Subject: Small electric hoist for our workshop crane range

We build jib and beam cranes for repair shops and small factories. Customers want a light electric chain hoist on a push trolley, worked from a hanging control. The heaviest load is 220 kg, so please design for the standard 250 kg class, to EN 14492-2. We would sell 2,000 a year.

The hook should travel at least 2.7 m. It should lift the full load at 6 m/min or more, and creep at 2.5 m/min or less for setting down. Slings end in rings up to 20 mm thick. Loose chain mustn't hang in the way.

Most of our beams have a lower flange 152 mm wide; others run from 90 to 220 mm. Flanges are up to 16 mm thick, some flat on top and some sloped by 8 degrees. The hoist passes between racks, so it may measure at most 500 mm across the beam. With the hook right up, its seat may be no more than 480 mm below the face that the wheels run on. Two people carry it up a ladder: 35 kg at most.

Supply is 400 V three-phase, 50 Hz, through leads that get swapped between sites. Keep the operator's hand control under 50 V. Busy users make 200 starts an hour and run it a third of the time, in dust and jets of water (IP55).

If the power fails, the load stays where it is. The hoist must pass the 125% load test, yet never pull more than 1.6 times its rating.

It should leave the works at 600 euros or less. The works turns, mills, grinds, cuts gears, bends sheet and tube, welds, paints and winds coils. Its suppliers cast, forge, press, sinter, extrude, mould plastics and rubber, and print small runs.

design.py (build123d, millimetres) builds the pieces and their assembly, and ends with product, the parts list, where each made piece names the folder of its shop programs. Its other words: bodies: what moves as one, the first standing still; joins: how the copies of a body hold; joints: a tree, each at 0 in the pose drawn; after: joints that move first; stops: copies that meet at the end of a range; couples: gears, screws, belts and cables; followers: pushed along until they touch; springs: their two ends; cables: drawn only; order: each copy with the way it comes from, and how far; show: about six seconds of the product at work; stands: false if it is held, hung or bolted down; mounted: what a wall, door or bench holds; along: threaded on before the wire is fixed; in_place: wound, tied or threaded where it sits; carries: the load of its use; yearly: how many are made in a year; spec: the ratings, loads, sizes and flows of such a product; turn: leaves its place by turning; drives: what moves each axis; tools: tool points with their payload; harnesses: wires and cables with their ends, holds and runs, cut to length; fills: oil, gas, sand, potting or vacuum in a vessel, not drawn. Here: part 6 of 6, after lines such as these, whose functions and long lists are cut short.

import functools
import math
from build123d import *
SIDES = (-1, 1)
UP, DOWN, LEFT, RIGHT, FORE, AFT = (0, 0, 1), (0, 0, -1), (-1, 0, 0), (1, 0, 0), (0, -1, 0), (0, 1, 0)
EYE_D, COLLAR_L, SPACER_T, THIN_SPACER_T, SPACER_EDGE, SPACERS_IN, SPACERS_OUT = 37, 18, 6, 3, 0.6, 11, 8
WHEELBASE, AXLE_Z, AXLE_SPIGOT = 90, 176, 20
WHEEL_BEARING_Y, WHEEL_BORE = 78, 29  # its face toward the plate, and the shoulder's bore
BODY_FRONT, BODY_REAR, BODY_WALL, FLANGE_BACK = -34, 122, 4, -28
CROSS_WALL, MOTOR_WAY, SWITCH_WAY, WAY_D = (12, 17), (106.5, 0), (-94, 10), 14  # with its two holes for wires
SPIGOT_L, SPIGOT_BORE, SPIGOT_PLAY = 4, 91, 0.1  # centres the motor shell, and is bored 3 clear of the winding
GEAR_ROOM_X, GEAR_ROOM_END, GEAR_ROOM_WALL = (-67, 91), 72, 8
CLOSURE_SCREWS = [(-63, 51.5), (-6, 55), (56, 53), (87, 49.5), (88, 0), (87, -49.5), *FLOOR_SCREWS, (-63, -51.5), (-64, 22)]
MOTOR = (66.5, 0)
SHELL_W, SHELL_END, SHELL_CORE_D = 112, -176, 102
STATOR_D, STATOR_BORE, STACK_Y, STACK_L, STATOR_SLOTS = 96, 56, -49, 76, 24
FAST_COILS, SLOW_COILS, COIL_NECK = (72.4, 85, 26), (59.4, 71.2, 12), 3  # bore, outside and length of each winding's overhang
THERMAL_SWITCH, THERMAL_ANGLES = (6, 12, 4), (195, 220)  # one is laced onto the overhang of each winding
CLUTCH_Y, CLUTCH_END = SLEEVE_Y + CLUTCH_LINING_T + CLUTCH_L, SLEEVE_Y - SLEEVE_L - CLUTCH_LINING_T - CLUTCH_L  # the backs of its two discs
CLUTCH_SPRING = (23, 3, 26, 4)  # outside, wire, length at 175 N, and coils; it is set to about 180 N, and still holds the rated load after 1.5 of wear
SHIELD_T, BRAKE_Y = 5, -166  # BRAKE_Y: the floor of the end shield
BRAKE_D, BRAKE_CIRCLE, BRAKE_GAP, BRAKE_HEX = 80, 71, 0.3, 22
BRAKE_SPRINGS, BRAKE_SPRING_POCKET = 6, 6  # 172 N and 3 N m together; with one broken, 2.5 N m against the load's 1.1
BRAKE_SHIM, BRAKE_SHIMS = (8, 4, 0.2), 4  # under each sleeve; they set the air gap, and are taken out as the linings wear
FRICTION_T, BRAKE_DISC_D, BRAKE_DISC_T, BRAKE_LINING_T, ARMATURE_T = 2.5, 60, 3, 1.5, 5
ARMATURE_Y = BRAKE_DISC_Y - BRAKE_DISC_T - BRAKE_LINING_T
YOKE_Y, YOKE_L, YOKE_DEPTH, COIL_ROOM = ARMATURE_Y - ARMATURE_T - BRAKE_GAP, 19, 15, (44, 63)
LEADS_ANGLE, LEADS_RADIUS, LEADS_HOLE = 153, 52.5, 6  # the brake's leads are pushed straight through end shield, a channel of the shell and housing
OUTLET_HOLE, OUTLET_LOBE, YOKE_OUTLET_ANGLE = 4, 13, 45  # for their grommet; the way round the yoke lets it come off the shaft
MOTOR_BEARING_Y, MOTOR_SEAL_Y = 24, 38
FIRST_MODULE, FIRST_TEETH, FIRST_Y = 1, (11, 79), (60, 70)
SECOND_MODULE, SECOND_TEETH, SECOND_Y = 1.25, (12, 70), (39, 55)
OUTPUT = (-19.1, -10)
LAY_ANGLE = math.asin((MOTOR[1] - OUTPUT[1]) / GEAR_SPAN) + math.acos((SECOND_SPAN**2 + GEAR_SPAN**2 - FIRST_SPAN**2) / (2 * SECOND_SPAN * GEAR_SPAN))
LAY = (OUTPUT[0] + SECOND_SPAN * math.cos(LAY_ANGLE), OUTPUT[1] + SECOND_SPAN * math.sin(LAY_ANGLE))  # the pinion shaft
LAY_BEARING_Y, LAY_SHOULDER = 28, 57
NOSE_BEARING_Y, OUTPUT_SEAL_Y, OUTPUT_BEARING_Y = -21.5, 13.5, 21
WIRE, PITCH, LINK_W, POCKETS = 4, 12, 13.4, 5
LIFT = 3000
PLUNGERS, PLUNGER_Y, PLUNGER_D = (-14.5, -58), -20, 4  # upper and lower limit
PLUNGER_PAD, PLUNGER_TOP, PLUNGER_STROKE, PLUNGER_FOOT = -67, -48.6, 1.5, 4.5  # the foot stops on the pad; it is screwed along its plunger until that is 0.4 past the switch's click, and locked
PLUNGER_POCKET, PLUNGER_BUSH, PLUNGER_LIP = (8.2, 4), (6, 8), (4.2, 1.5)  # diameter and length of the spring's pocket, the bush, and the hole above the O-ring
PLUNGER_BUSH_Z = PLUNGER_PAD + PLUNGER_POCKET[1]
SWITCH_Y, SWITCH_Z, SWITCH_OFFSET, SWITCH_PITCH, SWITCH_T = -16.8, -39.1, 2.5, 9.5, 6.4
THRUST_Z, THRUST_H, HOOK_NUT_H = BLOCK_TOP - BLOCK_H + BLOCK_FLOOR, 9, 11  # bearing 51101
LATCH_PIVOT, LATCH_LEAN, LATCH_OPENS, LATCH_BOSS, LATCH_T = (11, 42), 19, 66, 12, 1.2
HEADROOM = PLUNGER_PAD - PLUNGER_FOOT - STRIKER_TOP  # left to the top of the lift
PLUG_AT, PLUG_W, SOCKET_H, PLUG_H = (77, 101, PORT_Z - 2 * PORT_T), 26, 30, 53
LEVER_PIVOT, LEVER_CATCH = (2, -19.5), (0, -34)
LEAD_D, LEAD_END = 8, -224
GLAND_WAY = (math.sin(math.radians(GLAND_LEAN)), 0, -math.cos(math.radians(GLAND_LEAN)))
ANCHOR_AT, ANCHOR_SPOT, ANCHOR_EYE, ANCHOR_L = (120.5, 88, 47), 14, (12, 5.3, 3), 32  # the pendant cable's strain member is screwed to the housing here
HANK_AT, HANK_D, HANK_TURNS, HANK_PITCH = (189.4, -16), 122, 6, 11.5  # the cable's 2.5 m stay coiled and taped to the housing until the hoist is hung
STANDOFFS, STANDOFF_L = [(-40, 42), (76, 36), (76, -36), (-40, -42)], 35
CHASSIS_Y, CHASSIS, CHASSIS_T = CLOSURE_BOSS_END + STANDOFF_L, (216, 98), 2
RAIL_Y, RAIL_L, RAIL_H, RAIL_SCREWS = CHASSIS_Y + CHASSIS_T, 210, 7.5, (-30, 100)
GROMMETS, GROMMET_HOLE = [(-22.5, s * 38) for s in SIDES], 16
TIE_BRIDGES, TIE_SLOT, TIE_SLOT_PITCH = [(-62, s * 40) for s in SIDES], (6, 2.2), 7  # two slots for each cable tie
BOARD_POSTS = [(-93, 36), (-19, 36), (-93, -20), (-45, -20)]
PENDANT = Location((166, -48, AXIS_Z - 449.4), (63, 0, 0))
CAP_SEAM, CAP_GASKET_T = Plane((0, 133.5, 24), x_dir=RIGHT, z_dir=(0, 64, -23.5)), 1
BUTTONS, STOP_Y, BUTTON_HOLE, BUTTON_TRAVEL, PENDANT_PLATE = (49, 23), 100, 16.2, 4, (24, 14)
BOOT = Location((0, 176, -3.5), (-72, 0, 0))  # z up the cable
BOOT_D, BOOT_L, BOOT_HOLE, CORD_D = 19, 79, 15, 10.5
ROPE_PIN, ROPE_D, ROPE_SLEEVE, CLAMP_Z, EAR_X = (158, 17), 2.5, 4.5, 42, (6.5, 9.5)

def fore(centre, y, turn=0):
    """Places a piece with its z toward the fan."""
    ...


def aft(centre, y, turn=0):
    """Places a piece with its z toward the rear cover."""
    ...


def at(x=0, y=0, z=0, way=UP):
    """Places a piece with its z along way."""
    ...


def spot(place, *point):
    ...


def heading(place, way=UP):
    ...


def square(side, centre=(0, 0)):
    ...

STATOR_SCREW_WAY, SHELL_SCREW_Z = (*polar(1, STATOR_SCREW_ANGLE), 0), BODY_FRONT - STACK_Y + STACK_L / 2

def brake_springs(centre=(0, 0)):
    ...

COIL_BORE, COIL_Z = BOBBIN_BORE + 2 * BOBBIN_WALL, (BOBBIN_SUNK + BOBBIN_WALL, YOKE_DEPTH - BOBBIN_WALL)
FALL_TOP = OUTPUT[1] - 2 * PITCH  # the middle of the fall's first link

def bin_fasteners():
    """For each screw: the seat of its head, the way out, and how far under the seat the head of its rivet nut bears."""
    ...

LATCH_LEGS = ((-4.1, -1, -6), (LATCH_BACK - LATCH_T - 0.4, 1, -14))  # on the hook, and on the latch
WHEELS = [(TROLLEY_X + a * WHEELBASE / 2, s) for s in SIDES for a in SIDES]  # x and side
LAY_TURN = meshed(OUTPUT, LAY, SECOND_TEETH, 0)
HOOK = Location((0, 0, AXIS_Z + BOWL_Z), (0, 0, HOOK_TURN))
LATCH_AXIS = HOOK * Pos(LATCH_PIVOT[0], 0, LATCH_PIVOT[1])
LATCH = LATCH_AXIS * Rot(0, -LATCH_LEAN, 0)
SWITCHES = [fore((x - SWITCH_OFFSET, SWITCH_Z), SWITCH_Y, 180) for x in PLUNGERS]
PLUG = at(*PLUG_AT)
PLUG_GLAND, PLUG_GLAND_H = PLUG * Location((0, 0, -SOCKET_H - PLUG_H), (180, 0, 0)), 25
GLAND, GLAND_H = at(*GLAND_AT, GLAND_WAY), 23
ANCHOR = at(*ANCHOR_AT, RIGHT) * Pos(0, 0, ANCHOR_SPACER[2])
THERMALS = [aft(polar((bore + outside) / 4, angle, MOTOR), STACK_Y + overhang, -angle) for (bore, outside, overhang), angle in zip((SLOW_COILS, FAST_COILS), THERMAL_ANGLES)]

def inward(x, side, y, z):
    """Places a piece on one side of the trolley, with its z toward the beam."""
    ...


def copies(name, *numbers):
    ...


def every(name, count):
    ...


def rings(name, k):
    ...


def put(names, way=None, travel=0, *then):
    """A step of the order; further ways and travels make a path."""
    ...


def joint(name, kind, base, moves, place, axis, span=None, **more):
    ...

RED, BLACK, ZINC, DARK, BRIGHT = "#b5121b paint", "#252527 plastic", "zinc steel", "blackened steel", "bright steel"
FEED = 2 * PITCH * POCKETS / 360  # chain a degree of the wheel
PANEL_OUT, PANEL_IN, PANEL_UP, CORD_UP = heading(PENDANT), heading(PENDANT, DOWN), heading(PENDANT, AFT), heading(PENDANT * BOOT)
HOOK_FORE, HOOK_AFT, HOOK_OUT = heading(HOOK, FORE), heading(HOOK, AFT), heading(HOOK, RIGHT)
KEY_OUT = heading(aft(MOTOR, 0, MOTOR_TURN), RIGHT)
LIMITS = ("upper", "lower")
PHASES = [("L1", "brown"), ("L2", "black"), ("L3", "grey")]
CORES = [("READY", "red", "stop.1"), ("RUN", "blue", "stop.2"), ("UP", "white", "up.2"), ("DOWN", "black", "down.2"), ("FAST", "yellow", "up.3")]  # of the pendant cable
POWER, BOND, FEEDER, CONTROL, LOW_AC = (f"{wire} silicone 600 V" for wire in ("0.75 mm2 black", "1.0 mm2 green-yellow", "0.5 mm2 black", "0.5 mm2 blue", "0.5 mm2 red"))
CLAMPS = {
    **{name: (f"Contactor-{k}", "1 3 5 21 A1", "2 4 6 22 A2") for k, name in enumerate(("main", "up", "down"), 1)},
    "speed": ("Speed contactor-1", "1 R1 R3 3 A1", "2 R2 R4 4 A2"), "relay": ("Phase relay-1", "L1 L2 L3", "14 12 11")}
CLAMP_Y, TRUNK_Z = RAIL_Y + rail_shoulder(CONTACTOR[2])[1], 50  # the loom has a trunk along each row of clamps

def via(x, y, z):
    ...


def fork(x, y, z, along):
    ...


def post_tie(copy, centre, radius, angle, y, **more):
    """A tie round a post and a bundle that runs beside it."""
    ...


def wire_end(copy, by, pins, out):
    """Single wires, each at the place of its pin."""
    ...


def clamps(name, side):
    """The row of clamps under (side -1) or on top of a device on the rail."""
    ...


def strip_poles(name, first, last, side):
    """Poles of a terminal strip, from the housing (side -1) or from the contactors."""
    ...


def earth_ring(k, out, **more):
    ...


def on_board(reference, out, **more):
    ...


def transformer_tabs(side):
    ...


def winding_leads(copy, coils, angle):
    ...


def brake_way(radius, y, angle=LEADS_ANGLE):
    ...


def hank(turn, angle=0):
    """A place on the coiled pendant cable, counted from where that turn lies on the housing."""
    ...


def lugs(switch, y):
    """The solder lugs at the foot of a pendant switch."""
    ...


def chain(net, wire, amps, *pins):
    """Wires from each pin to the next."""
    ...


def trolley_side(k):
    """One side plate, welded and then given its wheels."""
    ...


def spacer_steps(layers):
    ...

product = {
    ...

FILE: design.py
    "bodies": {
        "frame": ["Housing-1"],
        **{f"wheel {k}": [f"Trolley wheel-{k}", f"Wheel bearing outer-{k}", f"Bore circlip 35-{k}"] for k in (1, 2, 3, 4)},
        "rotor": ["Motor shaft-1", *every("Motor bearing inner", 2), "Shaft circlip 15-5", "Rotor core-1", "Rotor cage-1", "Rotor sleeve-1", "Rotor ring-1", *every("Rotor bush", 2),
                  *every("Clutch disc", 2), *every("Clutch lining", 2), *every("Clutch key", 2), "Clutch spring-1", *every("Support ring", 2), "Clutch nut-1", "Brake hub-1", "Hub key-1",
                  "Brake disc-1", *every("Brake lining", 2), "Fan-1", "Fan key-1", "Shaft circlip 10-1"],
        "armature": ["Brake armature-1"],
        "pinion shaft": ["Pinion shaft-1", "First wheel-1", "Hub key-2", *every("Gear bearing inner", 2)],
        "chain wheel": ["Output shaft-1", "Seal sleeve-1", "Output wheel-1", "Output key-1", "Shaft circlip 20-1", "Shaft circlip 12-1", "Output bearing inner-1", "Nose bearing inner-1", "Chain wheel-1", "Wheel spacer-1"],
        "hook block": [*every("Block half", 2), *every("Block screw", 2), *every("Lock nut", 2), "Thrust bearing seat-1", "Load chain-1", "Buffer spring-1", "Striker-1"],
        "hook": ["Hook-1", "Hook nut-1", "Hook nut pin-1", "Thrust bearing washer-1", "Latch screw-1", "Latch nut-1", "Latch spring-1"],
        "ball cage": ["Thrust bearing balls-1"],
        "latch": ["Latch-1"],
        **{f"{name} plunger": [f"Limit plunger-{k}", f"Plunger foot-{k}", f"Plunger nut-{k}", f"Plunger clip-{k}"] for k, name in enumerate(LIMITS, 1)},
        **{f"{name} switch": [f"Limit switch button-{k}"] for k, name in enumerate(LIMITS, 1)},
        "plug lever": ["Plug lever-1"],
        "pendant": ["Pendant case-1", "Pendant back-1", "Pendant cap-1", "Cap gasket-1", "Cap screw-1", "Pendant seal-1", *every("Pendant screw", 6), "Pendant plate-1", *every("Button body", 2), "Stop body-1", *every("Button nut", 3),
                    "Cable boot-1", "Rope clamp-1", "Relief rope-1", "Rope screw-1", "Rope sleeve-1", "Rope nut-1"],
        "up button": ["Button head-1"],
        "down button": ["Button head-2"],
        "stop button": ["Stop head-1"],
    },
    "joins": [
        *[[f"{name}-{k}", f"Side plate-{(k + 1) // 2}", "weld"] for name in ("Axle", "Plate collar") for k in (1, 2, 3, 4)],  # MAG fillets
        *[[f"Wheel bearing outer-{k}", f"Trolley wheel-{k}", "press"] for k in (1, 2, 3, 4)],
        *[[rivet, "Side plate-1", "press"] for rivet in every("Drive rivet", 4)],
        *[[name, "Housing-1", "press"] for name in ("Motor seal-1", "Output seal-1", "Nose cap-1", *every("Closure dowel", 2), *every("Plunger bush", 2))],
        ["Stator core-1", "Motor shell-1", "press"], ["Brake seal-1", "Brake yoke-1", "press"], *[["Brake dust ring-1", name, "press"] for name in ("Brake yoke-1", "End shield-1")],
        ["Brake coil-1", "Coil bobbin-1", "glue"], ["Coil wrap-1", "Brake coil-1", "glue"], ["Coil bobbin-1", "Brake yoke-1", "glue"],  # varnish and potting
        ["Fast winding-1", "Slot liner-1", "glue"], ["Slow winding-1", "Slot liner-1", "glue"], ["Thermal switch-1", "Slow winding-1", "glue"], ["Thermal switch-2", "Fast winding-1", "glue"],  # lacing and varnish
        *[[copy, base, "glue"] for name, base in (("Slot liner", "Stator core-1"), ("Slot separator", "Fast winding-1")) for copy in every(name, STATOR_SLOTS)],
        *[[f"Slot wedge-{k}", f"Slot liner-{k}", "glue"] for k in range(1, STATOR_SLOTS + 1)],
        ["Brake grommet-1", "End shield-1", "snap"], *[[name, "Chassis plate-1", "snap"] for name in every("Chassis grommet", 2)],
        ["Rotor cage-1", "Rotor core-1", "overmould"],
        *[[name, "Rotor sleeve-1", "press"] for name in ("Rotor core-1", "Rotor ring-1", *every("Rotor bush", 2))],
        *[[f"Clutch lining-{k}", f"Clutch disc-{k}", "glue"] for k in (1, 2)],
        *[[f"Brake lining-{k}", "Brake disc-1", "glue"] for k in (1, 2)],
        ["Motor bearing inner-1", "Motor shaft-1", "press"],
        *[[f"Gear bearing inner-{k}", "Pinion shaft-1", "press"] for k in (1, 2)],
        *[[name, "Output shaft-1", "press"] for name in ("Nose bearing inner-1", "Seal sleeve-1", "Output bearing inner-1")],
        ["First wheel-1", "Pinion shaft-1", "press"], ["Output wheel-1", "Output shaft-1", "press"],
        *[[f"Pin clip-{k}", f"Suspension pin-{k}", "clamp"] for k in (1, 2)], *[[clip, "Container pin-1", "clamp"] for clip in every("Container clip", 2)],
        *[[name, "Container-1", "crimp"] for name in every("Container nut", 9)],
        ["Buffer spring-1", "Striker-1", "press"], ["Slack buffer spring-1", "Striker-2", "press"], *[["Buffer spring-1", half, "rests"] for half in every("Block half", 2)],
        *[[dowel, "Stripper-1", "press"] for dowel in every("Stripper dowel", 2)],
        ["Hook nut pin-1", "Hook-1", "press"], ["Relief strap-1", "Relief bracket-1", "clamp"],
        ["Capacity plate-1", "Front cover-1", "glue"], ["Motor plate-1", "Fan cover-1", "glue"], ["Pendant plate-1", "Pendant case-1", "glue"],
        *[[stop, "Rail-1", "clamp"] for stop in every("Rail stop", 2)], *[["Contactor interlock-1", name, "clamp"] for name in copies("Contactor", 2, 3)],
        ["Cap gasket-1", "Pendant cap-1", "glue"], ["Cable boot-1", "Pendant cap-1", "press"], ["Rope clamp-1", "Cable boot-1", "clamp"], ["Rope clamp-1", "Relief rope-1", "clamp"],
    ],
    "joints": [
        joint("hoist", "hinge", "frame", "chain wheel", aft(OUTPUT, OUTPUT_BEARING_Y + 6), AFT, [-HEADROOM / FEED, (LIFT - HEADROOM) / FEED], holds_by=["Brake lining-1", "Friction plate-1"]),  # the brake, through the gears
        joint("pinion shaft", "hinge", "frame", "pinion shaft", aft(LAY, LAY_BEARING_Y + 4), AFT),
        joint("motor", "hinge", "frame", "rotor", aft(MOTOR, MOTOR_BEARING_Y + 5), AFT),
        joint("lift", "cord", "frame", "hook block", at(z=OUTPUT[1]), DOWN, [-HEADROOM, LIFT - HEADROOM]),
        joint("brake", "slide", "frame", "armature", fore(MOTOR, ARMATURE_Y), FORE, [0, BRAKE_GAP]),
        joint("swivel", "hinge", "hook block", "hook", at(z=THRUST_Z), UP),
        joint("ball cage", "hinge", "hook block", "ball cage", at(z=THRUST_Z), UP),
        joint("latch", "hinge", "hook", "latch", LATCH_AXIS, HOOK_AFT, [0, LATCH_OPENS]),
        *[joint(f"wheel {k}", "hinge", "frame", f"wheel {k}", inward(x, s, WHEEL_BEARING_Y - 5, AXLE_Z), AFT) for k, (x, s) in enumerate(WHEELS, 1)],
        *[joint(f"{name} plunger", "slide", "frame", f"{name} plunger", at(x, PLUNGER_Y, PLUNGER_BUSH_Z + PLUNGER_BUSH[1] / 2), UP, [0, PLUNGER_STROKE]) for name, x in zip(LIMITS, PLUNGERS)],
        *[joint(f"{name} switch", "slide", "frame", f"{name} switch", at(x, PLUNGER_Y, SWITCH_Z - 7), UP, [0, 1]) for name, x in zip(LIMITS, PLUNGERS)],
        joint("plug lever", "hinge", "frame", "plug lever", PLUG * Pos(LEVER_PIVOT[0], 0, LEVER_PIVOT[1]), FORE, [0, 40], holds_by=["Plug lever-1", "Plug-1"]),
        joint("pendant", "ball", "frame", "pendant", PENDANT * BOOT * Pos(0, 0, BOOT_L), CORD_UP, slack=True),
        *[joint(f"{name} button", "slide", "pendant", f"{name} button", PENDANT * Pos(0, y), PANEL_IN, [0, BUTTON_TRAVEL]) for name, y in zip(("up", "down", "stop"), (*BUTTONS, STOP_Y))],
    ],
    "stops": [
        {"joint": "brake", "at": 0, "between": ["Brake armature-1", "Brake lining-2"]},
        {"joint": "brake", "at": BRAKE_GAP, "between": ["Brake armature-1", "Brake yoke-1"]},
        *[{"joint": "latch", "at": angle, "between": ["Latch-1", "Hook-1"]} for angle in (0, LATCH_OPENS)],
        *[{"joint": f"{name} plunger", "at": 0, "between": [f"Plunger clip-{k}", "Housing-1"]} for k, name in enumerate(LIMITS, 1)],
        *[{"joint": f"{name} plunger", "at": PLUNGER_STROKE, "between": [f"Plunger foot-{k}", "Housing-1"]} for k, name in enumerate(LIMITS, 1)],
    ],
    "couples": [
        {"follows": "pinion shaft", "drive": "hoist", "ratio": -SECOND_TEETH[1] / SECOND_TEETH[0], "between": ["Pinion shaft-1", "Output wheel-1"]},
        {"follows": "motor", "drive": "pinion shaft", "ratio": -FIRST_TEETH[1] / FIRST_TEETH[0], "between": ["Motor shaft-1", "First wheel-1"]},
        {"follows": "lift", "drive": "hoist", "ratio": FEED, "drum": "Chain wheel-1"},
    ],
    "followers": [
        {"joint": "upper plunger", "between": ["Plunger foot-1", "Striker-1"], "toward": -1},
        *[{"joint": f"{name} switch", "between": [f"Limit switch button-{k}", f"Limit plunger-{k}"], "toward": -1} for k, name in enumerate(LIMITS, 1)],
    ],
    "springs": [
        *[{"copy": f"Brake spring-{k}", "from": ["frame", spot(fore(c, YOKE_Y - YOKE_DEPTH))], "to": ["armature", spot(fore(c, ARMATURE_Y - ARMATURE_T))]} for k, c in enumerate(brake_springs(MOTOR), 1)],
        {"copy": "Clutch spring-1", "from": ["rotor", spot(aft(MOTOR, CLUTCH_Y))], "to": ["rotor", spot(aft(MOTOR, CLUTCH_Y + CLUTCH_SPRING[2]))]},
        {"copy": "Latch spring-1", "from": ["hook", spot(LATCH_AXIS, *LATCH_LEGS[0])], "to": ["latch", spot(LATCH, *LATCH_LEGS[1])]},
        *[{"copy": f"Plunger spring-{k}", "from": ["frame", spot(at(x, PLUNGER_Y, PLUNGER_BUSH_Z))], "to": [f"{name} plunger", spot(at(x, PLUNGER_Y, PLUNGER_PAD - PLUNGER_STROKE))]}
          for k, (name, x) in enumerate(zip(LIMITS, PLUNGERS), 1)],
    ],
    # 0.4 kW at 2,740 rpm is 1.39 N m; through 41.9 : 1 at 92% the wheel gets 53 N m. The clutch slips at 66, or at 72 if its friction rises by a tenth.
    "drives": [{"joint": "hoist", "by": ["Fast winding-1", "Rotor cage-1"], "rated": 53, "peak": 72, "speed": 392, "brake": True}],
    "tools": [{"on": "Hook-1", "at": spot(HOOK, 0, 0, -20), "payload_kg": 250}],
    "carries": [{"on": ["Hook-1"], "newtons": 2450}],
    "fills": [{"in": "Housing-1", "of": "mineral oil", "litres": 0.35}],  # semi-fluid gear grease, up to the motor's pinion
    # Supply: 3 x 400 V 50 Hz, 1.3 A, fused on site at 6 A; the plug is the isolator. Inlet takes it to poles 1 to 3 of the terminal strip, and earth to its own screw.
    # Earth: from that screw on the chassis plate by a wire to the housing, on whose bare flange the tie rods clamp the motor shell with its core, and the end shield.
    # Motor, 0.4 and 0.1 kW: main contactor, up or down contactor (two phases crossed, mechanically interlocked), speed contactor, motor terminal strip, Motor leads; W is common to both windings.
    # Brake, 180 V DC 0.1 A: motor phases U and V by the Control loom to the board's two fuses, rectifier and transistor; Brake leads along the shell to the coil.
    # Control, 24 V DC 0.4 A, earthed: L1 and L2, two fuses, transformer, fuse and bridge; the two windings' thermal switches, in series (Thermal leads), pass it on as READY.
    # Stop button: by the Pendant cable it passes READY on as RUN, which holds the main contactor and feeds both buttons.
    # Buttons: the first step feeds that direction's contactor through the other's break contact and the limit switch (Limit leads), the second the speed contactor.
    # Phase relay: it breaks the return of all four coils if the phases are crossed, since the limit switches would then stop the wrong direction.
    # Wires at 24 V that share a bundle with those at 400 V have the same 600 V insulation (EN 60204-32).
    "harnesses": [{
        "name": "Mains lead",
        "ends": {"plug": {"on": "Socket-1", "drawn": "Plug gland-1", "by": "heavy-duty", "at": spot(PLUG_GLAND, 0, 0, PLUG_GLAND_H), "out": DOWN},
                 "mains": {"by": "open", "at": spot(at(*PLUG_AT[:2], LEAD_END)), "out": UP}},
        "runs": [["plug", 29.2, "mains"]],
        "cables": [{"kind": "4x1.0 PVC flex 300/500 V", "d": LEAD_D, "from": "mains", "to": "plug",
                    "cores": [[net, str(k), str(k), colour, 1.3] for k, (net, colour) in enumerate([*PHASES, ("PE", "green-yellow")], 1)]}],
    }, {
        "name": "Inlet", "after": "Standoff-1",
        "ends": {"socket": wire_end("Socket-1", "screw", {k: spot(PLUG, x, y, 0) for k, (x, y) in enumerate(square(6), 1)}, UP),
                 "strip": strip_poles("supply", 1, 3, -1), "earth": earth_ring(1, FORE)},
        "holds": {"fork": fork(36, 100, -52, RIGHT)},
        "runs": [["socket", 68, via(68, 101, -62), "fork", 48, via(18, 98, -46), "strip"], ["fork", 62, via(4, 100, -48), "earth"]],
        "wires": [*[[net, f"socket.{k}", f"strip.{k}", f"1.0 mm2 {colour} silicone 600 V", 1.3] for k, (net, colour) in enumerate(PHASES, 1)], ["PE", "socket.4", "earth.1", BOND]],
    }, {
        "name": "Control loom", "after": "Rail stop-2",  # wired on the bench; its tail goes through the cross wall as the chassis goes in
        "ends": {**{f"{name} {row}": clamps(name, side) for name in CLAMPS for row, side in (("in", -1), ("out", 1))},
                 "mains": strip_poles("supply", 1, 3, 1), "pendant": strip_poles("supply", 4, 8, 1), "motor": strip_poles("motor", 1, 5, 1),
                 "primary": transformer_tabs(-1), "secondary": transformer_tabs(1), "chassis": earth_ring(2, AFT),
                 "J1": on_board("J1", UP, after="Earth screw-3"), "J3": on_board("J3", DOWN, after="Earth screw-3"), "housing": earth_ring(3, DOWN, after="Earth screw-3")},
        "holds": {**{f"{row} {k}": fork(x, CLAMP_Y - 2, side * TRUNK_Z, RIGHT) for row, side, xs in (("lower", -1, (-54, -6, 28, 58)), ("upper", 1, (-54, 6, 22, 60))) for k, x in enumerate(xs, 1)},
                  **{f"{row} tie": {"tie": "Chassis plate-1", **fork(x, CHASSIS_Y - off, z, RIGHT)} for row, off, (x, z) in zip(("lower", "upper"), (3.8, 2.6), TIE_BRIDGES)},
                  "bay": fork(SWITCH_WAY[0] + 2, 40, 4, AFT), "wall": fork(SWITCH_WAY[0], 4, SWITCH_WAY[1], AFT),
                  "upper post": post_tie("Housing-1", BOARD_POSTS[0], 7.2, -45, -18, after="Earth screw-3"), "lower post": post_tie("Housing-1", BOARD_POSTS[2], 7.6, 20, -15, after="Earth screw-3")},
        "runs": [["main in", 27, "lower 1", 50, "lower 2", 36, "lower 3", 31, "lower 4", 32, "speed in"], ["lower 1", 23, "relay in"], ["lower 3", 47, "up in"], ["lower 4", 32, "down in"],
                 ["lower 2", 33, "mains"], ["lower 3", 32, "pendant"], ["lower 3", 43, "chassis"],
                 ["main out", 27, "upper 1", 63, "upper 2", 16, "upper 3", 40, "upper 4", 30, "speed out"], ["upper 1", 23, "relay out"], ["upper 2", 24, "up out"], ["upper 3", 23, "down out"],
                 ["upper 4", 32, "motor"],
                 *[[f"{row} 2", length, via(x, RAIL_Y + 20, z), via(x, CHASSIS_Y, z), via(-38, 109, s * 32), f"{row} tie", tail, via(-82, 102, s * 40), via(-90, 80, s * 34), via(-93, 62, s * 24), "bay"]
                   for row, s, (x, z), length, tail in zip(("lower", "upper"), SIDES, GROMMETS, (110, 120), (114, 110))],
                 ["bay", 38, "primary"], ["bay", 34, "secondary"], {"via": ["bay", 38, via(SWITCH_WAY[0], CROSS_WALL[1], SWITCH_WAY[1]), "wall"], "cover": "sleeve"}, ["wall", 50, via(-84, -8, 20), "housing"],
                 ["wall", 34, "upper post", 48, via(-72, -26, 45), "J1"], ["wall", 38, "lower post", 55, via(-78, -26, -46), "J3"]],

        "wires": [
            *chain("L1", POWER, 1.3, "mains.1", "main in.1", "relay in.L1"), *chain("L2", POWER, 1.3, "mains.2", "main in.3", "relay in.L2"), *chain("L3", POWER, 1.3, "mains.3", "main in.5", "relay in.L3"),
            *[wire for k in (1, 2, 3) for wire in chain(f"M{k}", POWER, 1.2, *[f"{name} out.{2 * k}" for name in ("main", "up", "down")])],
            *chain("U", POWER, 1.2, "speed in.1", "up in.1", "down in.3", "speed in.R1"), *chain("V", POWER, 1.2, "speed in.3", "up in.3", "down in.1", "speed in.R3"),
            *chain("W", POWER, 1.1, "down in.5", "up in.5", "motor.3"),
            *[[net, f"speed out.{pin}", f"motor.{pole}", POWER, 1.1] for net, pin, pole in (("2U", "2", 1), ("2V", "4", 2), ("1U", "R2", 4), ("1V", "R4", 5))],
            *[[net, start, end, FEEDER, 0.1] for net, start, end in (
                ("L1", "relay in.L1", "J1.6"), ("T1", "J1.5", "primary.1"), ("L2", "relay in.L2", "J1.4"), ("T2", "J1.3", "primary.2"), ("U", "speed in.1", "J1.2"), ("V", "speed in.3", "J1.1"))],
            *[[f"AC{k}", f"secondary.{k}", f"J3.{k}", LOW_AC, 0.7] for k in (1, 2)],
            *[[net, start, end, CONTROL, 0.4] for net, start, end in (("READY", "J3.4", "pendant.4"), ("GND", "relay out.11", "J3.3"))],
            *[[net, start, end, CONTROL, 0.15] for net, start, end in (
                ("RUN", "pendant.5", "main in.A1"), ("FAST", "pendant.8", "speed in.A1"),
                ("UP", "pendant.6", "down in.21"), ("UP_FREE", "down out.22", "J3.5"), ("RAISE", "J3.6", "up in.A1"),
                ("DOWN", "pendant.7", "up in.21"), ("DOWN_FREE", "up out.22", "J3.8"), ("LOWER", "J3.7", "down in.A1"))],
            *chain("COILS", CONTROL, 0.4, *[f"{name} out.A2" for name in ("speed", "down", "up", "main")], "relay out.14"),
            ["PE", "chassis.1", "housing.1", BOND]],
    }, {
        "name": "Motor leads", "after": "Standoff-1",
        "ends": {"fast": winding_leads("Fast winding-1", FAST_COILS, 10), "slow": winding_leads("Slow winding-1", SLOW_COILS, -10), "strip": strip_poles("motor", 1, 5, -1)},
        "holds": {"fork": fork(MOTOR_WAY[0], 2, MOTOR_WAY[1], AFT), "post": post_tie("Standoff-2", STANDOFFS[1], 7.4, -30, 100)},
        "runs": [["fast", 30, "fork"], ["slow", 42, "fork"], {"via": ["fork", 120, via(MOTOR_WAY[0], CROSS_WALL[1], 0), via(105, GEAR_ROOM_END, 18), "post"], "cover": "sleeve"}, ["post", 100, via(74, 112, 14), via(54, 102, 12), via(42, 104, 32), "strip"]],
        "wires": [[net, start, f"strip.{pole}", f"0.5 mm2 {colour} silicone 600 V", amps] for net, start, pole, colour, amps in (
            ("2U", "fast.1", 1, "brown", 1.1), ("2V", "fast.2", 2, "black", 1.1), ("W", "fast.3", 3, "grey", 1.1),
            ("1U", "slow.1", 4, "red", 0.6), ("1V", "slow.2", 5, "white", 0.6), ("W", "slow.3", 3, "grey", 0.6))],
    }, {
        "name": "Brake leads", "after": "Board screw-1",
        "ends": {"coil": {"on": "Brake coil-1", "by": "lead", "at": brake_way(sum(COIL_ROOM) / 4, YOKE_Y - COIL_Z[1], YOKE_OUTLET_ANGLE), "out": FORE, "row": (-0.7, 0, 0.7), "pitch": 1.2}, "J2": on_board("J2", UP)},
        "holds": {"yoke": {"by": "glue", "on": "Brake yoke-1", "at": brake_way(BRAKE_D / 2 + 1.3, YOKE_Y - YOKE_L / 2, 75), "along": (-0.97, 0, 0.26)},
                  "grommet": {"by": "Brake grommet-1", "at": brake_way(LEADS_RADIUS, SHELL_END - SHIELD_T / 2), "along": AFT},
                  "post": post_tie("Housing-1", BOARD_POSTS[1], 5.3, 90, -20)},
        "runs": [["coil", 46, brake_way(34, YOKE_Y - YOKE_L - 3.5, YOKE_OUTLET_ANGLE), "yoke", 74, brake_way(44, YOKE_Y - YOKE_L / 2, 120), "grommet", 222,
                  *[brake_way(LEADS_RADIUS, y) for y in (-140, -90, BODY_FRONT - SPIGOT_L, FLANGE_BACK)], via(14, -14, 33), via(-8, -8, 38), "post", 35, via(-26, -36, 47), "J2"]],
        "wires": [[net, f"coil.{k}", f"J2.{k}", f"0.25 mm2 {colour} PTFE 600 V", 0.1] for k, (net, colour) in enumerate((("BRAKE", "red"), ("V_FUSED", "black")), 1)],
    }, {
        "name": "Thermal leads", "after": "Board screw-1",
        "ends": {**{name: {"on": f"Thermal switch-{k}", "by": "lead", "at": spot(place, 0, 0, THERMAL_SWITCH[2]), "out": AFT, "row": UP, "pitch": 2}
                    for k, (name, place) in enumerate(zip(("slow", "fast"), THERMALS), 1)}, "J5": on_board("J5", FORE)},
        "holds": {"fork": fork(22, -19, -21, RIGHT)},
        "runs": [["slow", 29, "fork", 62, via(8, -22, -22), via(1.5, -34, -27), via(-2, -48, -29), "J5"], ["fast", 21, "fork"]],
        "wires": [[net, start, end, "0.25 mm2 white PTFE 600 V", 0.4] for net, start, end in (("+24V", "slow.2", "J5.2"), ("COOL", "slow.1", "fast.2"), ("READY", "fast.1", "J5.1"))],
    }, {
        "name": "Limit leads", "after": "Board screw-1",
        "ends": {**{name: wire_end(f"Limit switch terminals-{k}", "solder", {pin: spot(place, x, -7.1, SWITCH_T / 2 + 1.6) for pin, x in (("COM", -8), ("NC", 8))}, FORE)
                    for k, (name, place) in enumerate(zip(LIMITS, SWITCHES), 1)}, "J4": on_board("J4", FORE)},
        "holds": {"fork": fork(-33, -42, -43, AFT)},
        "runs": [["J4", 27, via(-33, -51, -36), "fork", 31, via(-22, -32, -38), "upper"], ["fork", 41, via(-50, -32, -38), "lower"]],
        "wires": [[net, f"J4.{k}", pin, "0.25 mm2 blue PTFE 600 V", 0.15] for k, (net, pin) in enumerate((("DOWN_FREE", "lower.COM"), ("LOWER", "lower.NC"), ("RAISE", "upper.NC"), ("UP_FREE", "upper.COM")), 1)],
    }, {
        "name": "Pendant cable", "after": "@pendant",
        "ends": {"terminals": strip_poles("supply", 4, 8, -1),
                 "head": {"by": "strip", "at": spot(GLAND, 0, 0, -36), "along": GLAND_WAY},
                 "foot": {"by": "strip", "body": "pendant", "at": spot(PENDANT * BOOT, 0, 0, -30), "along": CORD_UP},
                 "stop": lugs("Stop body-1", STOP_Y), "up": lugs("Button body-1", BUTTONS[0]), "down": lugs("Button body-2", BUTTONS[1])},
        "holds": {"gland": {"by": "Pendant gland-1", "at": spot(GLAND, 0, 0, GLAND_H / 2), "along": GLAND_WAY},
                  **{f"turn {k}": {"by": "tape", "on": "Housing-1", "at": hank(k), "along": DOWN} for k in range(1, HANK_TURNS + 1)},
                  "boot": {"by": "Cable boot-1", "at": spot(PENDANT * BOOT, 0, 0, CLAMP_Z), "along": CORD_UP},
                  "first": {"at": spot(PENDANT, 0, STOP_Y + 26, -25), "along": PANEL_UP},
                  "second": {"at": spot(PENDANT, 0, BUTTONS[0] + 26, -29), "along": PANEL_UP}},
        "runs": [["terminals", 98, via(48, 102, -30), via(66, 92, -14), "head", 47.5, "gland", 350, via(162, 92, -90), via(222, 92, -72), *[hank(1, -angle) for angle in (180, 120, 60)], "turn 1"],
                 *[[f"turn {k}", round(math.pi * HANK_D), *[hank(k, angle) for angle in range(60, 360, 60)], f"turn {k + 1}"] for k in range(1, HANK_TURNS)],
                 [f"turn {HANK_TURNS}", 247, via(138, 30, -95), "boot", 72, "foot", 26, "first"], ["first", 19, "stop"],
                 ["first", 54, spot(PENDANT, 0, STOP_Y, -31), "second"], ["second", 20, "up"], ["second", 47, spot(PENDANT, 0, BUTTONS[0], -30), "down"]],
        "cables": [{"kind": "5x0.75 PVC pendant flex with strain member", "d": CORD_D, "from": "head", "to": "foot", "cores": [[net, str(k), str(k), colour, 0.4] for k, (net, colour, _) in enumerate(CORES, 1)]}],
        "wires": [*[[net, f"terminals.{k + 3}", f"head.{k}", f"0.75 mm2 {colour} flex", 0.4] for k, (net, colour, _) in enumerate(CORES, 1)],
                  *[[net, f"foot.{k}", pin, f"0.75 mm2 {colour} flex", 0.4] for k, (net, colour, pin) in enumerate(CORES, 1)],
                  *chain("RUN", "0.25 mm2 violet flex", 0.3, "stop.2", "up.1", "down.1"), *chain("FAST", "0.25 mm2 violet flex", 0.15, "up.3", "down.3")],
    }],
    "cables": [
        {"d": 8, "finish": ZINC, "through": [["frame", spot(at(z=OUTPUT[1])), DOWN], ["hook block", spot(at(z=FALL_TOP + PITCH / 2 + WIRE)), DOWN]]},  # the chain that is paid out
        # The strain member drops from its terminal into the pendant cable's sheath, and runs in that to the pendant; between gland and that place the cable hangs slack
        {"d": ROPE_D, "finish": "black rubber", "through": [["frame", spot(ANCHOR, 0, -ANCHOR_L, ANCHOR_EYE[2] / 2), DOWN], ["frame", hank(1), DOWN]]},
    ],
    "stands": False,
    "mounted": every("Trolley wheel", 4),  # on the beam's lower flange
    "order": [
        put("Housing-1"),
        put(every("Closure dowel", 2), AFT, 70),
        *[put(every(name, 2), DOWN, 30) for name in ("Plunger seal", "Plunger bush")],
        put("Output seal-1", AFT, 120),
        put("Motor seal-1", FORE, 90),
        {"group": "chain guide", "steps": [
            put("Rear chain guide-1"), put("Chain wheel-1", FORE, 30), put("Stripper-1", DOWN, 50), put("Front chain guide-1", FORE, 30), put(every("Stripper dowel", 2), FORE, 30)]},
        put("@chain guide", DOWN, 110),
        put("Entry plate-1", DOWN, 30),
        put(every("Entry screw", 2), DOWN, 30),
        {"group": "output shaft", "steps": [put("Output shaft-1"), put("Seal sleeve-1", AFT, 55)]},
        put("@output shaft", AFT, 150),
        put("Wheel spacer-1", FORE, 30),
        put(rings("Nose", 1), FORE, 30),
        put("Shaft circlip 12-1", FORE, 20),
        put("Nose cap-1", FORE, 20),
        put(rings("Output", 1), AFT, 110),
        put("Bore circlip 42-1", AFT, 100),
        put("Output key-1", RIGHT, 4, AFT, 100),
        {"group": "pinion shaft", "steps": [
            put("Pinion shaft-1"), put("Hub key-2", heading(aft(LAY, 0, LAY_TURN), RIGHT), 10), put("First wheel-1", AFT, 30), put(rings("Gear", 2), AFT, 20), put(rings("Gear", 1), FORE, 20)]},
        {"group": "gears", "steps": [put("Output wheel-1"), put("@pinion shaft", (math.cos(LAY_ANGLE), 0, math.sin(LAY_ANGLE)), 40)]},
        put("@gears", AFT, 100),  # in mesh, since neither passes the other
        put("Shaft circlip 20-1", AFT, 3.4, LEFT, 8, AFT, 80),
        {"group": "motor shaft", "steps": [
            put("Motor shaft-1"), put(rings("Motor", 1), AFT, 55), put("Shaft circlip 15-5", AFT, 45), put("Support ring-1", FORE, 230), put("Clutch spring-1", FORE, 230), put("Clutch key-1", KEY_OUT, 10)]},
        put("@motor shaft", FORE, 120),
        put("Bore circlip 35-5", FORE, 250),
        {"group": "inner clutch disc", "steps": [put("Clutch disc-1"), put("Clutch lining-1", FORE, 10)]},
        put("@inner clutch disc", FORE, 200),
        {"group": "rotor", "steps": [
            put("Rotor core-1"), put("Rotor cage-1", FORE, 100), put("Rotor sleeve-1", AFT, 100), put("Rotor ring-1", FORE, 20), put("Rotor bush-1", AFT, 25), put("Rotor bush-2", FORE, 25)]},
        put("@rotor", FORE, 190),
        put("Clutch key-2", KEY_OUT, 4, FORE, 100),
        {"group": "outer clutch disc", "steps": [put("Clutch disc-2"), put("Clutch lining-2", AFT, 10)]},
        put("@outer clutch disc", FORE, 100),
        put("Support ring-2", FORE, 90),
        put(rings("Motor", 2), FORE, 90),
        {"group": "stator", "steps": [
            put("Stator core-1"), put(every("Slot liner", STATOR_SLOTS), FORE, 90), {**put("Fast winding-1"), "in_place": "wound"}, put(every("Slot separator", STATOR_SLOTS), FORE, 110),
            {**put("Slow winding-1"), "in_place": "wound"}, put(every("Slot wedge", STATOR_SLOTS), FORE, 110), put(every("Thermal switch", 2), AFT, 20), put("Motor shell-1", FORE, 135),
            put("Stator screw-1", heading(fore(MOTOR, 0), STATOR_SCREW_WAY), 15)]},
        put("Motor gasket-1", FORE, 200),
        put("@stator", FORE, 200),
        put("Motor gasket-2", FORE, 60),
        {"group": "end shield", "steps": [put("End shield-1"), put("Brake grommet-1", FORE, 20)]},
        put("@end shield", FORE, 90),
        put(every("Tie rod", 4), FORE, 210),
        put(every("Tie nut", 4), FORE, 50),
        put("Hub key-1", KEY_OUT, 4, FORE, 60),
        put("Brake hub-1", FORE, 70),
        put("Friction plate-1", FORE, 60),
        {"group": "brake disc", "steps": [put("Brake disc-1"), put("Brake lining-1", AFT, 10), put("Brake lining-2", FORE, 10)]},
        put("@brake disc", FORE, 60),
        *[put(every("Brake shim", 3 * (k + 1))[-3:], FORE, 60) for k in range(BRAKE_SHIMS)],
        put(every("Brake sleeve", 3), FORE, 60),
        put("Brake armature-1", FORE, 60),
        {"group": "coil", "steps": [put("Coil bobbin-1"), *[{**put(name), "in_place": "wound"} for name in ("Brake coil-1", "Coil wrap-1")]]},
        {"group": "magnet", "steps": [put("Brake yoke-1"), put("@coil", AFT, 25), put("Brake seal-1", FORE, 20), put(every("Brake spring", BRAKE_SPRINGS), AFT, 25)]},
        put("@magnet", FORE, 50),
        put(every("Brake screw", 3), FORE, 70),
        put("Brake dust ring-1", FORE, 50),
        put("Clutch nut-1", FORE, 30),
        put("Fan key-1", KEY_OUT, 10),
        put("Fan-1", FORE, 20),
        put("Shaft circlip 10-1", FORE, 10),
        put("Gear gasket-1", AFT, 60),
        put("Gear closure-1", AFT, 60),
        put(every("Closure screw", len(CLOSURE_SCREWS)), AFT, 70),
        put("Sealing ring-2", DOWN, 15),
        put("Grease plug-1", DOWN, 20),
        put("Sealing ring-1", UP, 15),
        put("Breather-1", UP, 20),
        put(every("Limit plunger", 2), DOWN, 40),
        put(every("Plunger clip", 2), FORE, 25),
        *[put(every(name, 2), DOWN, 30) for name in ("Plunger spring", "Plunger foot", "Plunger nut")],
        put(every("Limit switch", 2) + every("Limit switch button", 2) + every("Limit switch terminals", 2), FORE, 25),
        put(every("Switch screw", 4), FORE, 30),
        put("Control board-1", FORE, 15),
        put(every("Board screw", 4), FORE, 20),
        {"group": "connector plate", "steps": [
            put("Connector plate-1"), put("Relief bracket-1", DOWN, 10), put("Mounting screw-5", DOWN, 35), put("Relief strap-1", DOWN, 25), put("Relief screw-1", LEFT, 30), put("Lock nut-5", RIGHT, 15),
            put(["Socket-1", "Plug lever-1", "Plug-1", "Plug gland-1"], DOWN, 30), put(copies("Small screw", 1, 2), UP, 15)]},
        *[put(name, DOWN, 20) for name in ("Connector gasket-1", "Connector frame-1", "Connector gasket-2")],
        put("@connector plate", DOWN, 20),
        put(every("Connector screw", 2), DOWN, 120),
        put(copies("Connector screw", 3, 4), DOWN, 20, RIGHT, 60),
        put("Pendant gland-1", GLAND_WAY, 20),
        put(every("Standoff", 4), AFT, 50),
        {"group": "pendant cap", "steps": [put("Pendant cap-1"), put("Cap gasket-1", heading(PENDANT, FORE), 30)]},
        {"group": "pendant", "steps": [
            put("Pendant case-1"), put([*every("Button body", 2), *every("Button head", 2), "Stop body-1", "Stop head-1", "Pendant plate-1"], PANEL_OUT, 50), put(every("Button nut", 3), PANEL_IN, 30),
            put("Pendant seal-1", PANEL_IN, 10), put("@pendant cap", PANEL_UP, 40), put("Cap screw-1", PANEL_UP, 50), put("Cable boot-1", CORD_UP, 25), put("Rope sleeve-1", PANEL_OUT, 25),
            put("Rope screw-1", LEFT, 30), put("Rope nut-1", RIGHT, 15), put("Rope clamp-1", CORD_UP, 60), {**put("Relief rope-1"), "in_place": "threaded"}]},
        put("@pendant", DOWN, 20),
        put("Anchor spacer-1", RIGHT, 15),
        put("Rope terminal-1", RIGHT, 15),
        put("Anchor screw-1", RIGHT, 20),
        put("Pendant back-1", heading(PENDANT * CAP_SEAM.location, AFT), 25),
        put(every("Pendant screw", 6), PANEL_IN, 30),
        {"group": "chassis", "steps": [
            put("Chassis plate-1"), put(["Rail-1", *every("Chassis grommet", 2)], AFT, 35), put(copies("Mounting screw", 1, 2), AFT, 35), put("Transformer-1", FORE, 10), put(copies("Mounting screw", 3, 4), FORE, 45),
            put(["Terminal strip-1", *every("Earth washer", 2)], DOWN, 20), put(copies("Small screw", 3, 4) + every("Earth screw", 2), DOWN, 20),
            put("Motor terminal strip-1", UP, 20), put(copies("Small screw", 5, 6), UP, 20),
            *[put(name, RIGHT, 220) for name in ("Rail stop-1", "Contactor-1", "Phase relay-1", "Contactor-2", "Contactor-3", "Speed contactor-1", "Rail stop-2")],
            put("Contactor interlock-1", AFT, 15)]},
        put("@chassis", AFT, 50),
        put(every("Chassis screw", 4), AFT, 95),
        put("Earth washer-3", FORE, 50),
        put("Earth screw-3", FORE, 55),
        *[put(name, FORE, 20) for name in ("Container stop-1", "Container stop washer-1", "Container stop screw-1")],
        put("Container collar-1", DOWN, 60),
        put("Container pin-1", AFT, 150),
        put("Container clip-1", FORE, 15),
        put("Container clip-2", AFT, 15),
        {**put(["Load chain-1", "Slack chain-1"]), "in_place": "threaded"},
        put("Striker-1", DOWN, 100),
        put("Buffer spring-1", DOWN, 90),
        {"group": "hook", "steps": [
            put("Hook-1"), put(["Thrust bearing seat-1", "Thrust bearing balls-1", "Thrust bearing washer-1"], UP, 30), put("Hook nut-1", UP, 20), put("Hook nut pin-1", HOOK_FORE, 25),
            put("Latch spring-1", HOOK_OUT, 20), {**put("Latch-1", heading(HOOK, (0.8, 0, 0.6)), 45), "turn": {"at": spot(LATCH_AXIS), "axis": HOOK_AFT, "angle": 40}}, put("Latch screw-1", HOOK_AFT, 30), put("Latch nut-1", HOOK_FORE, 15)]},
        put("Block half-1", RIGHT, 30),
        put("@hook", LEFT, 30),
        put("Block half-2", LEFT, 30),
        put(copies("Block screw", 1, 2), RIGHT, 40),
        put(copies("Lock nut", 1, 2), LEFT, 25),
        *[{**put(name), "along": "Slack chain-1"} for name in ("Striker-2", "Slack buffer spring-1")],
        put("End stop half-1", RIGHT, 7, DOWN, 70),
        put("End stop half-2", LEFT, 7, DOWN, 70),
        put("Block screw-3", RIGHT, 20.5, UP, 12, LEFT, 19, UP, 83, LEFT, 120),
        put("Block screw-4", RIGHT, 21, DOWN, 50),
        put(copies("Lock nut", 3, 4), LEFT, 8, DOWN, 90),
        {"group": "container", "steps": [put("Container-1"), *[put(f"Container nut-{k}", way, 15) for k, (_, way, _) in enumerate(bin_fasteners(), 1)]]},
        put("@container", DOWN, 200),
        *[put(f"Container screw-{k}", way, 20) for k, (_, way, _) in enumerate(bin_fasteners(), 1)],
        put("Front gasket-1", FORE, 20),
        put("Front cover-1", FORE, 200),
        put(every("Front cover screw", 4) + ["Capacity plate-1"], FORE, 50),
        put("Rear gasket-1", AFT, 90),
        put("Rear cover-1", AFT, 90),
        put(every("Rear cover screw", 4), AFT, 100),
        put("Fan cover-1", FORE, 55),
        put(every("Fan cover screw", 4) + ["Motor plate-1"], FORE, 45),
        trolley_side(1),
        trolley_side(2),
        {"group": "trolley", "steps": [
            put("Bracket-1"), put(every("Load bolt", 2), FORE, 175), *spacer_steps(range(SPACERS_IN)), put("@side 1", FORE, 120), put("@side 2", AFT, 120),
            *spacer_steps(range(SPACERS_IN, SPACERS_IN + SPACERS_OUT)), put(copies("Thin spacer", 1, 2), FORE, 25), put(copies("Thin spacer", 3, 4), AFT, 25), put(copies("Load bolt nut", 1, 2), FORE, 25), put(copies("Load bolt nut", 3, 4), AFT, 25),
            put("Trolley nameplate-1", FORE, 10), put(every("Drive rivet", 4), FORE, 10)]},
        put("@trolley", UP, 40),
        put(every("Suspension pin", 2), AFT, 50),
        put(every("Pin clip", 2), FORE, 15),
    ],
    "show": [
        {"move": {"down button": BUTTON_TRAVEL, "brake": BRAKE_GAP}, "seconds": 0.2},
        {"move": {"hoist": 360}, "seconds": 0.9, "steady": True},
        {"move": {"down button": 0, "brake": 0, "latch": LATCH_OPENS}, "seconds": 0.5},
        {"move": {"latch": 0, "swivel": 180, "ball cage": 90}, "seconds": 0.7},
        {"move": {"up button": BUTTON_TRAVEL / 2, "brake": BRAKE_GAP}, "seconds": 0.2},
        {"move": {"hoist": 240}, "seconds": 1.2, "steady": True},  # 2 m/min
        {"move": {"up button": BUTTON_TRAVEL, "hoist": 0}, "seconds": 0.6, "steady": True},  # 8 m/min
        {"move": {"up button": 0, "brake": 0}, "seconds": 0.2},
        {"move": {**{f"wheel {k}": 360 for k in (1, 2, 3, 4)}, "swivel": 360, "ball cage": 180}, "seconds": 1},
        {"move": {"stop button": BUTTON_TRAVEL}, "seconds": 0.3},
    ],
    "spec": {
        "grams": 29000,
        "size": [None, 439, None], "volts": 400, "watts": 400, "ip": 55,
        "mates": [
            ["Trolley wheel-1", "beam flange 152"], ["Chain wheel-1", "load chain 4 x 12 EN 818-7"], ["Hook-1", "sling in a bowl of 40"], ["Pendant case-1", "16 hole", spot(PENDANT, 0, STOP_Y, 0), PANEL_OUT],
            ["Axle-1", "shaft seat 6202"], ["Trolley wheel-1", "housing seat 6202"], ["Output shaft-1", "shaft seat 6001"], ["Output shaft-1", "keyed shaft 20"], ["Output wheel-1", "keyed hub 20"],
            ["Housing-1", "housing seat 6004"], ["Housing-1", "housing seat 6202"]],
        "work": [{"drive": "hoist", "by": "motor", "out": "lift", "travel": LIFT, "newtons": 2450, "rated": 53000}],
        "loads": [{"on": "Hook-1", "newtons": 2450, "way": DOWN, "at": spot(HOOK, 0, 0, -20)}, {"joint": "hoist", "newton_metres": 47}],
    },
}
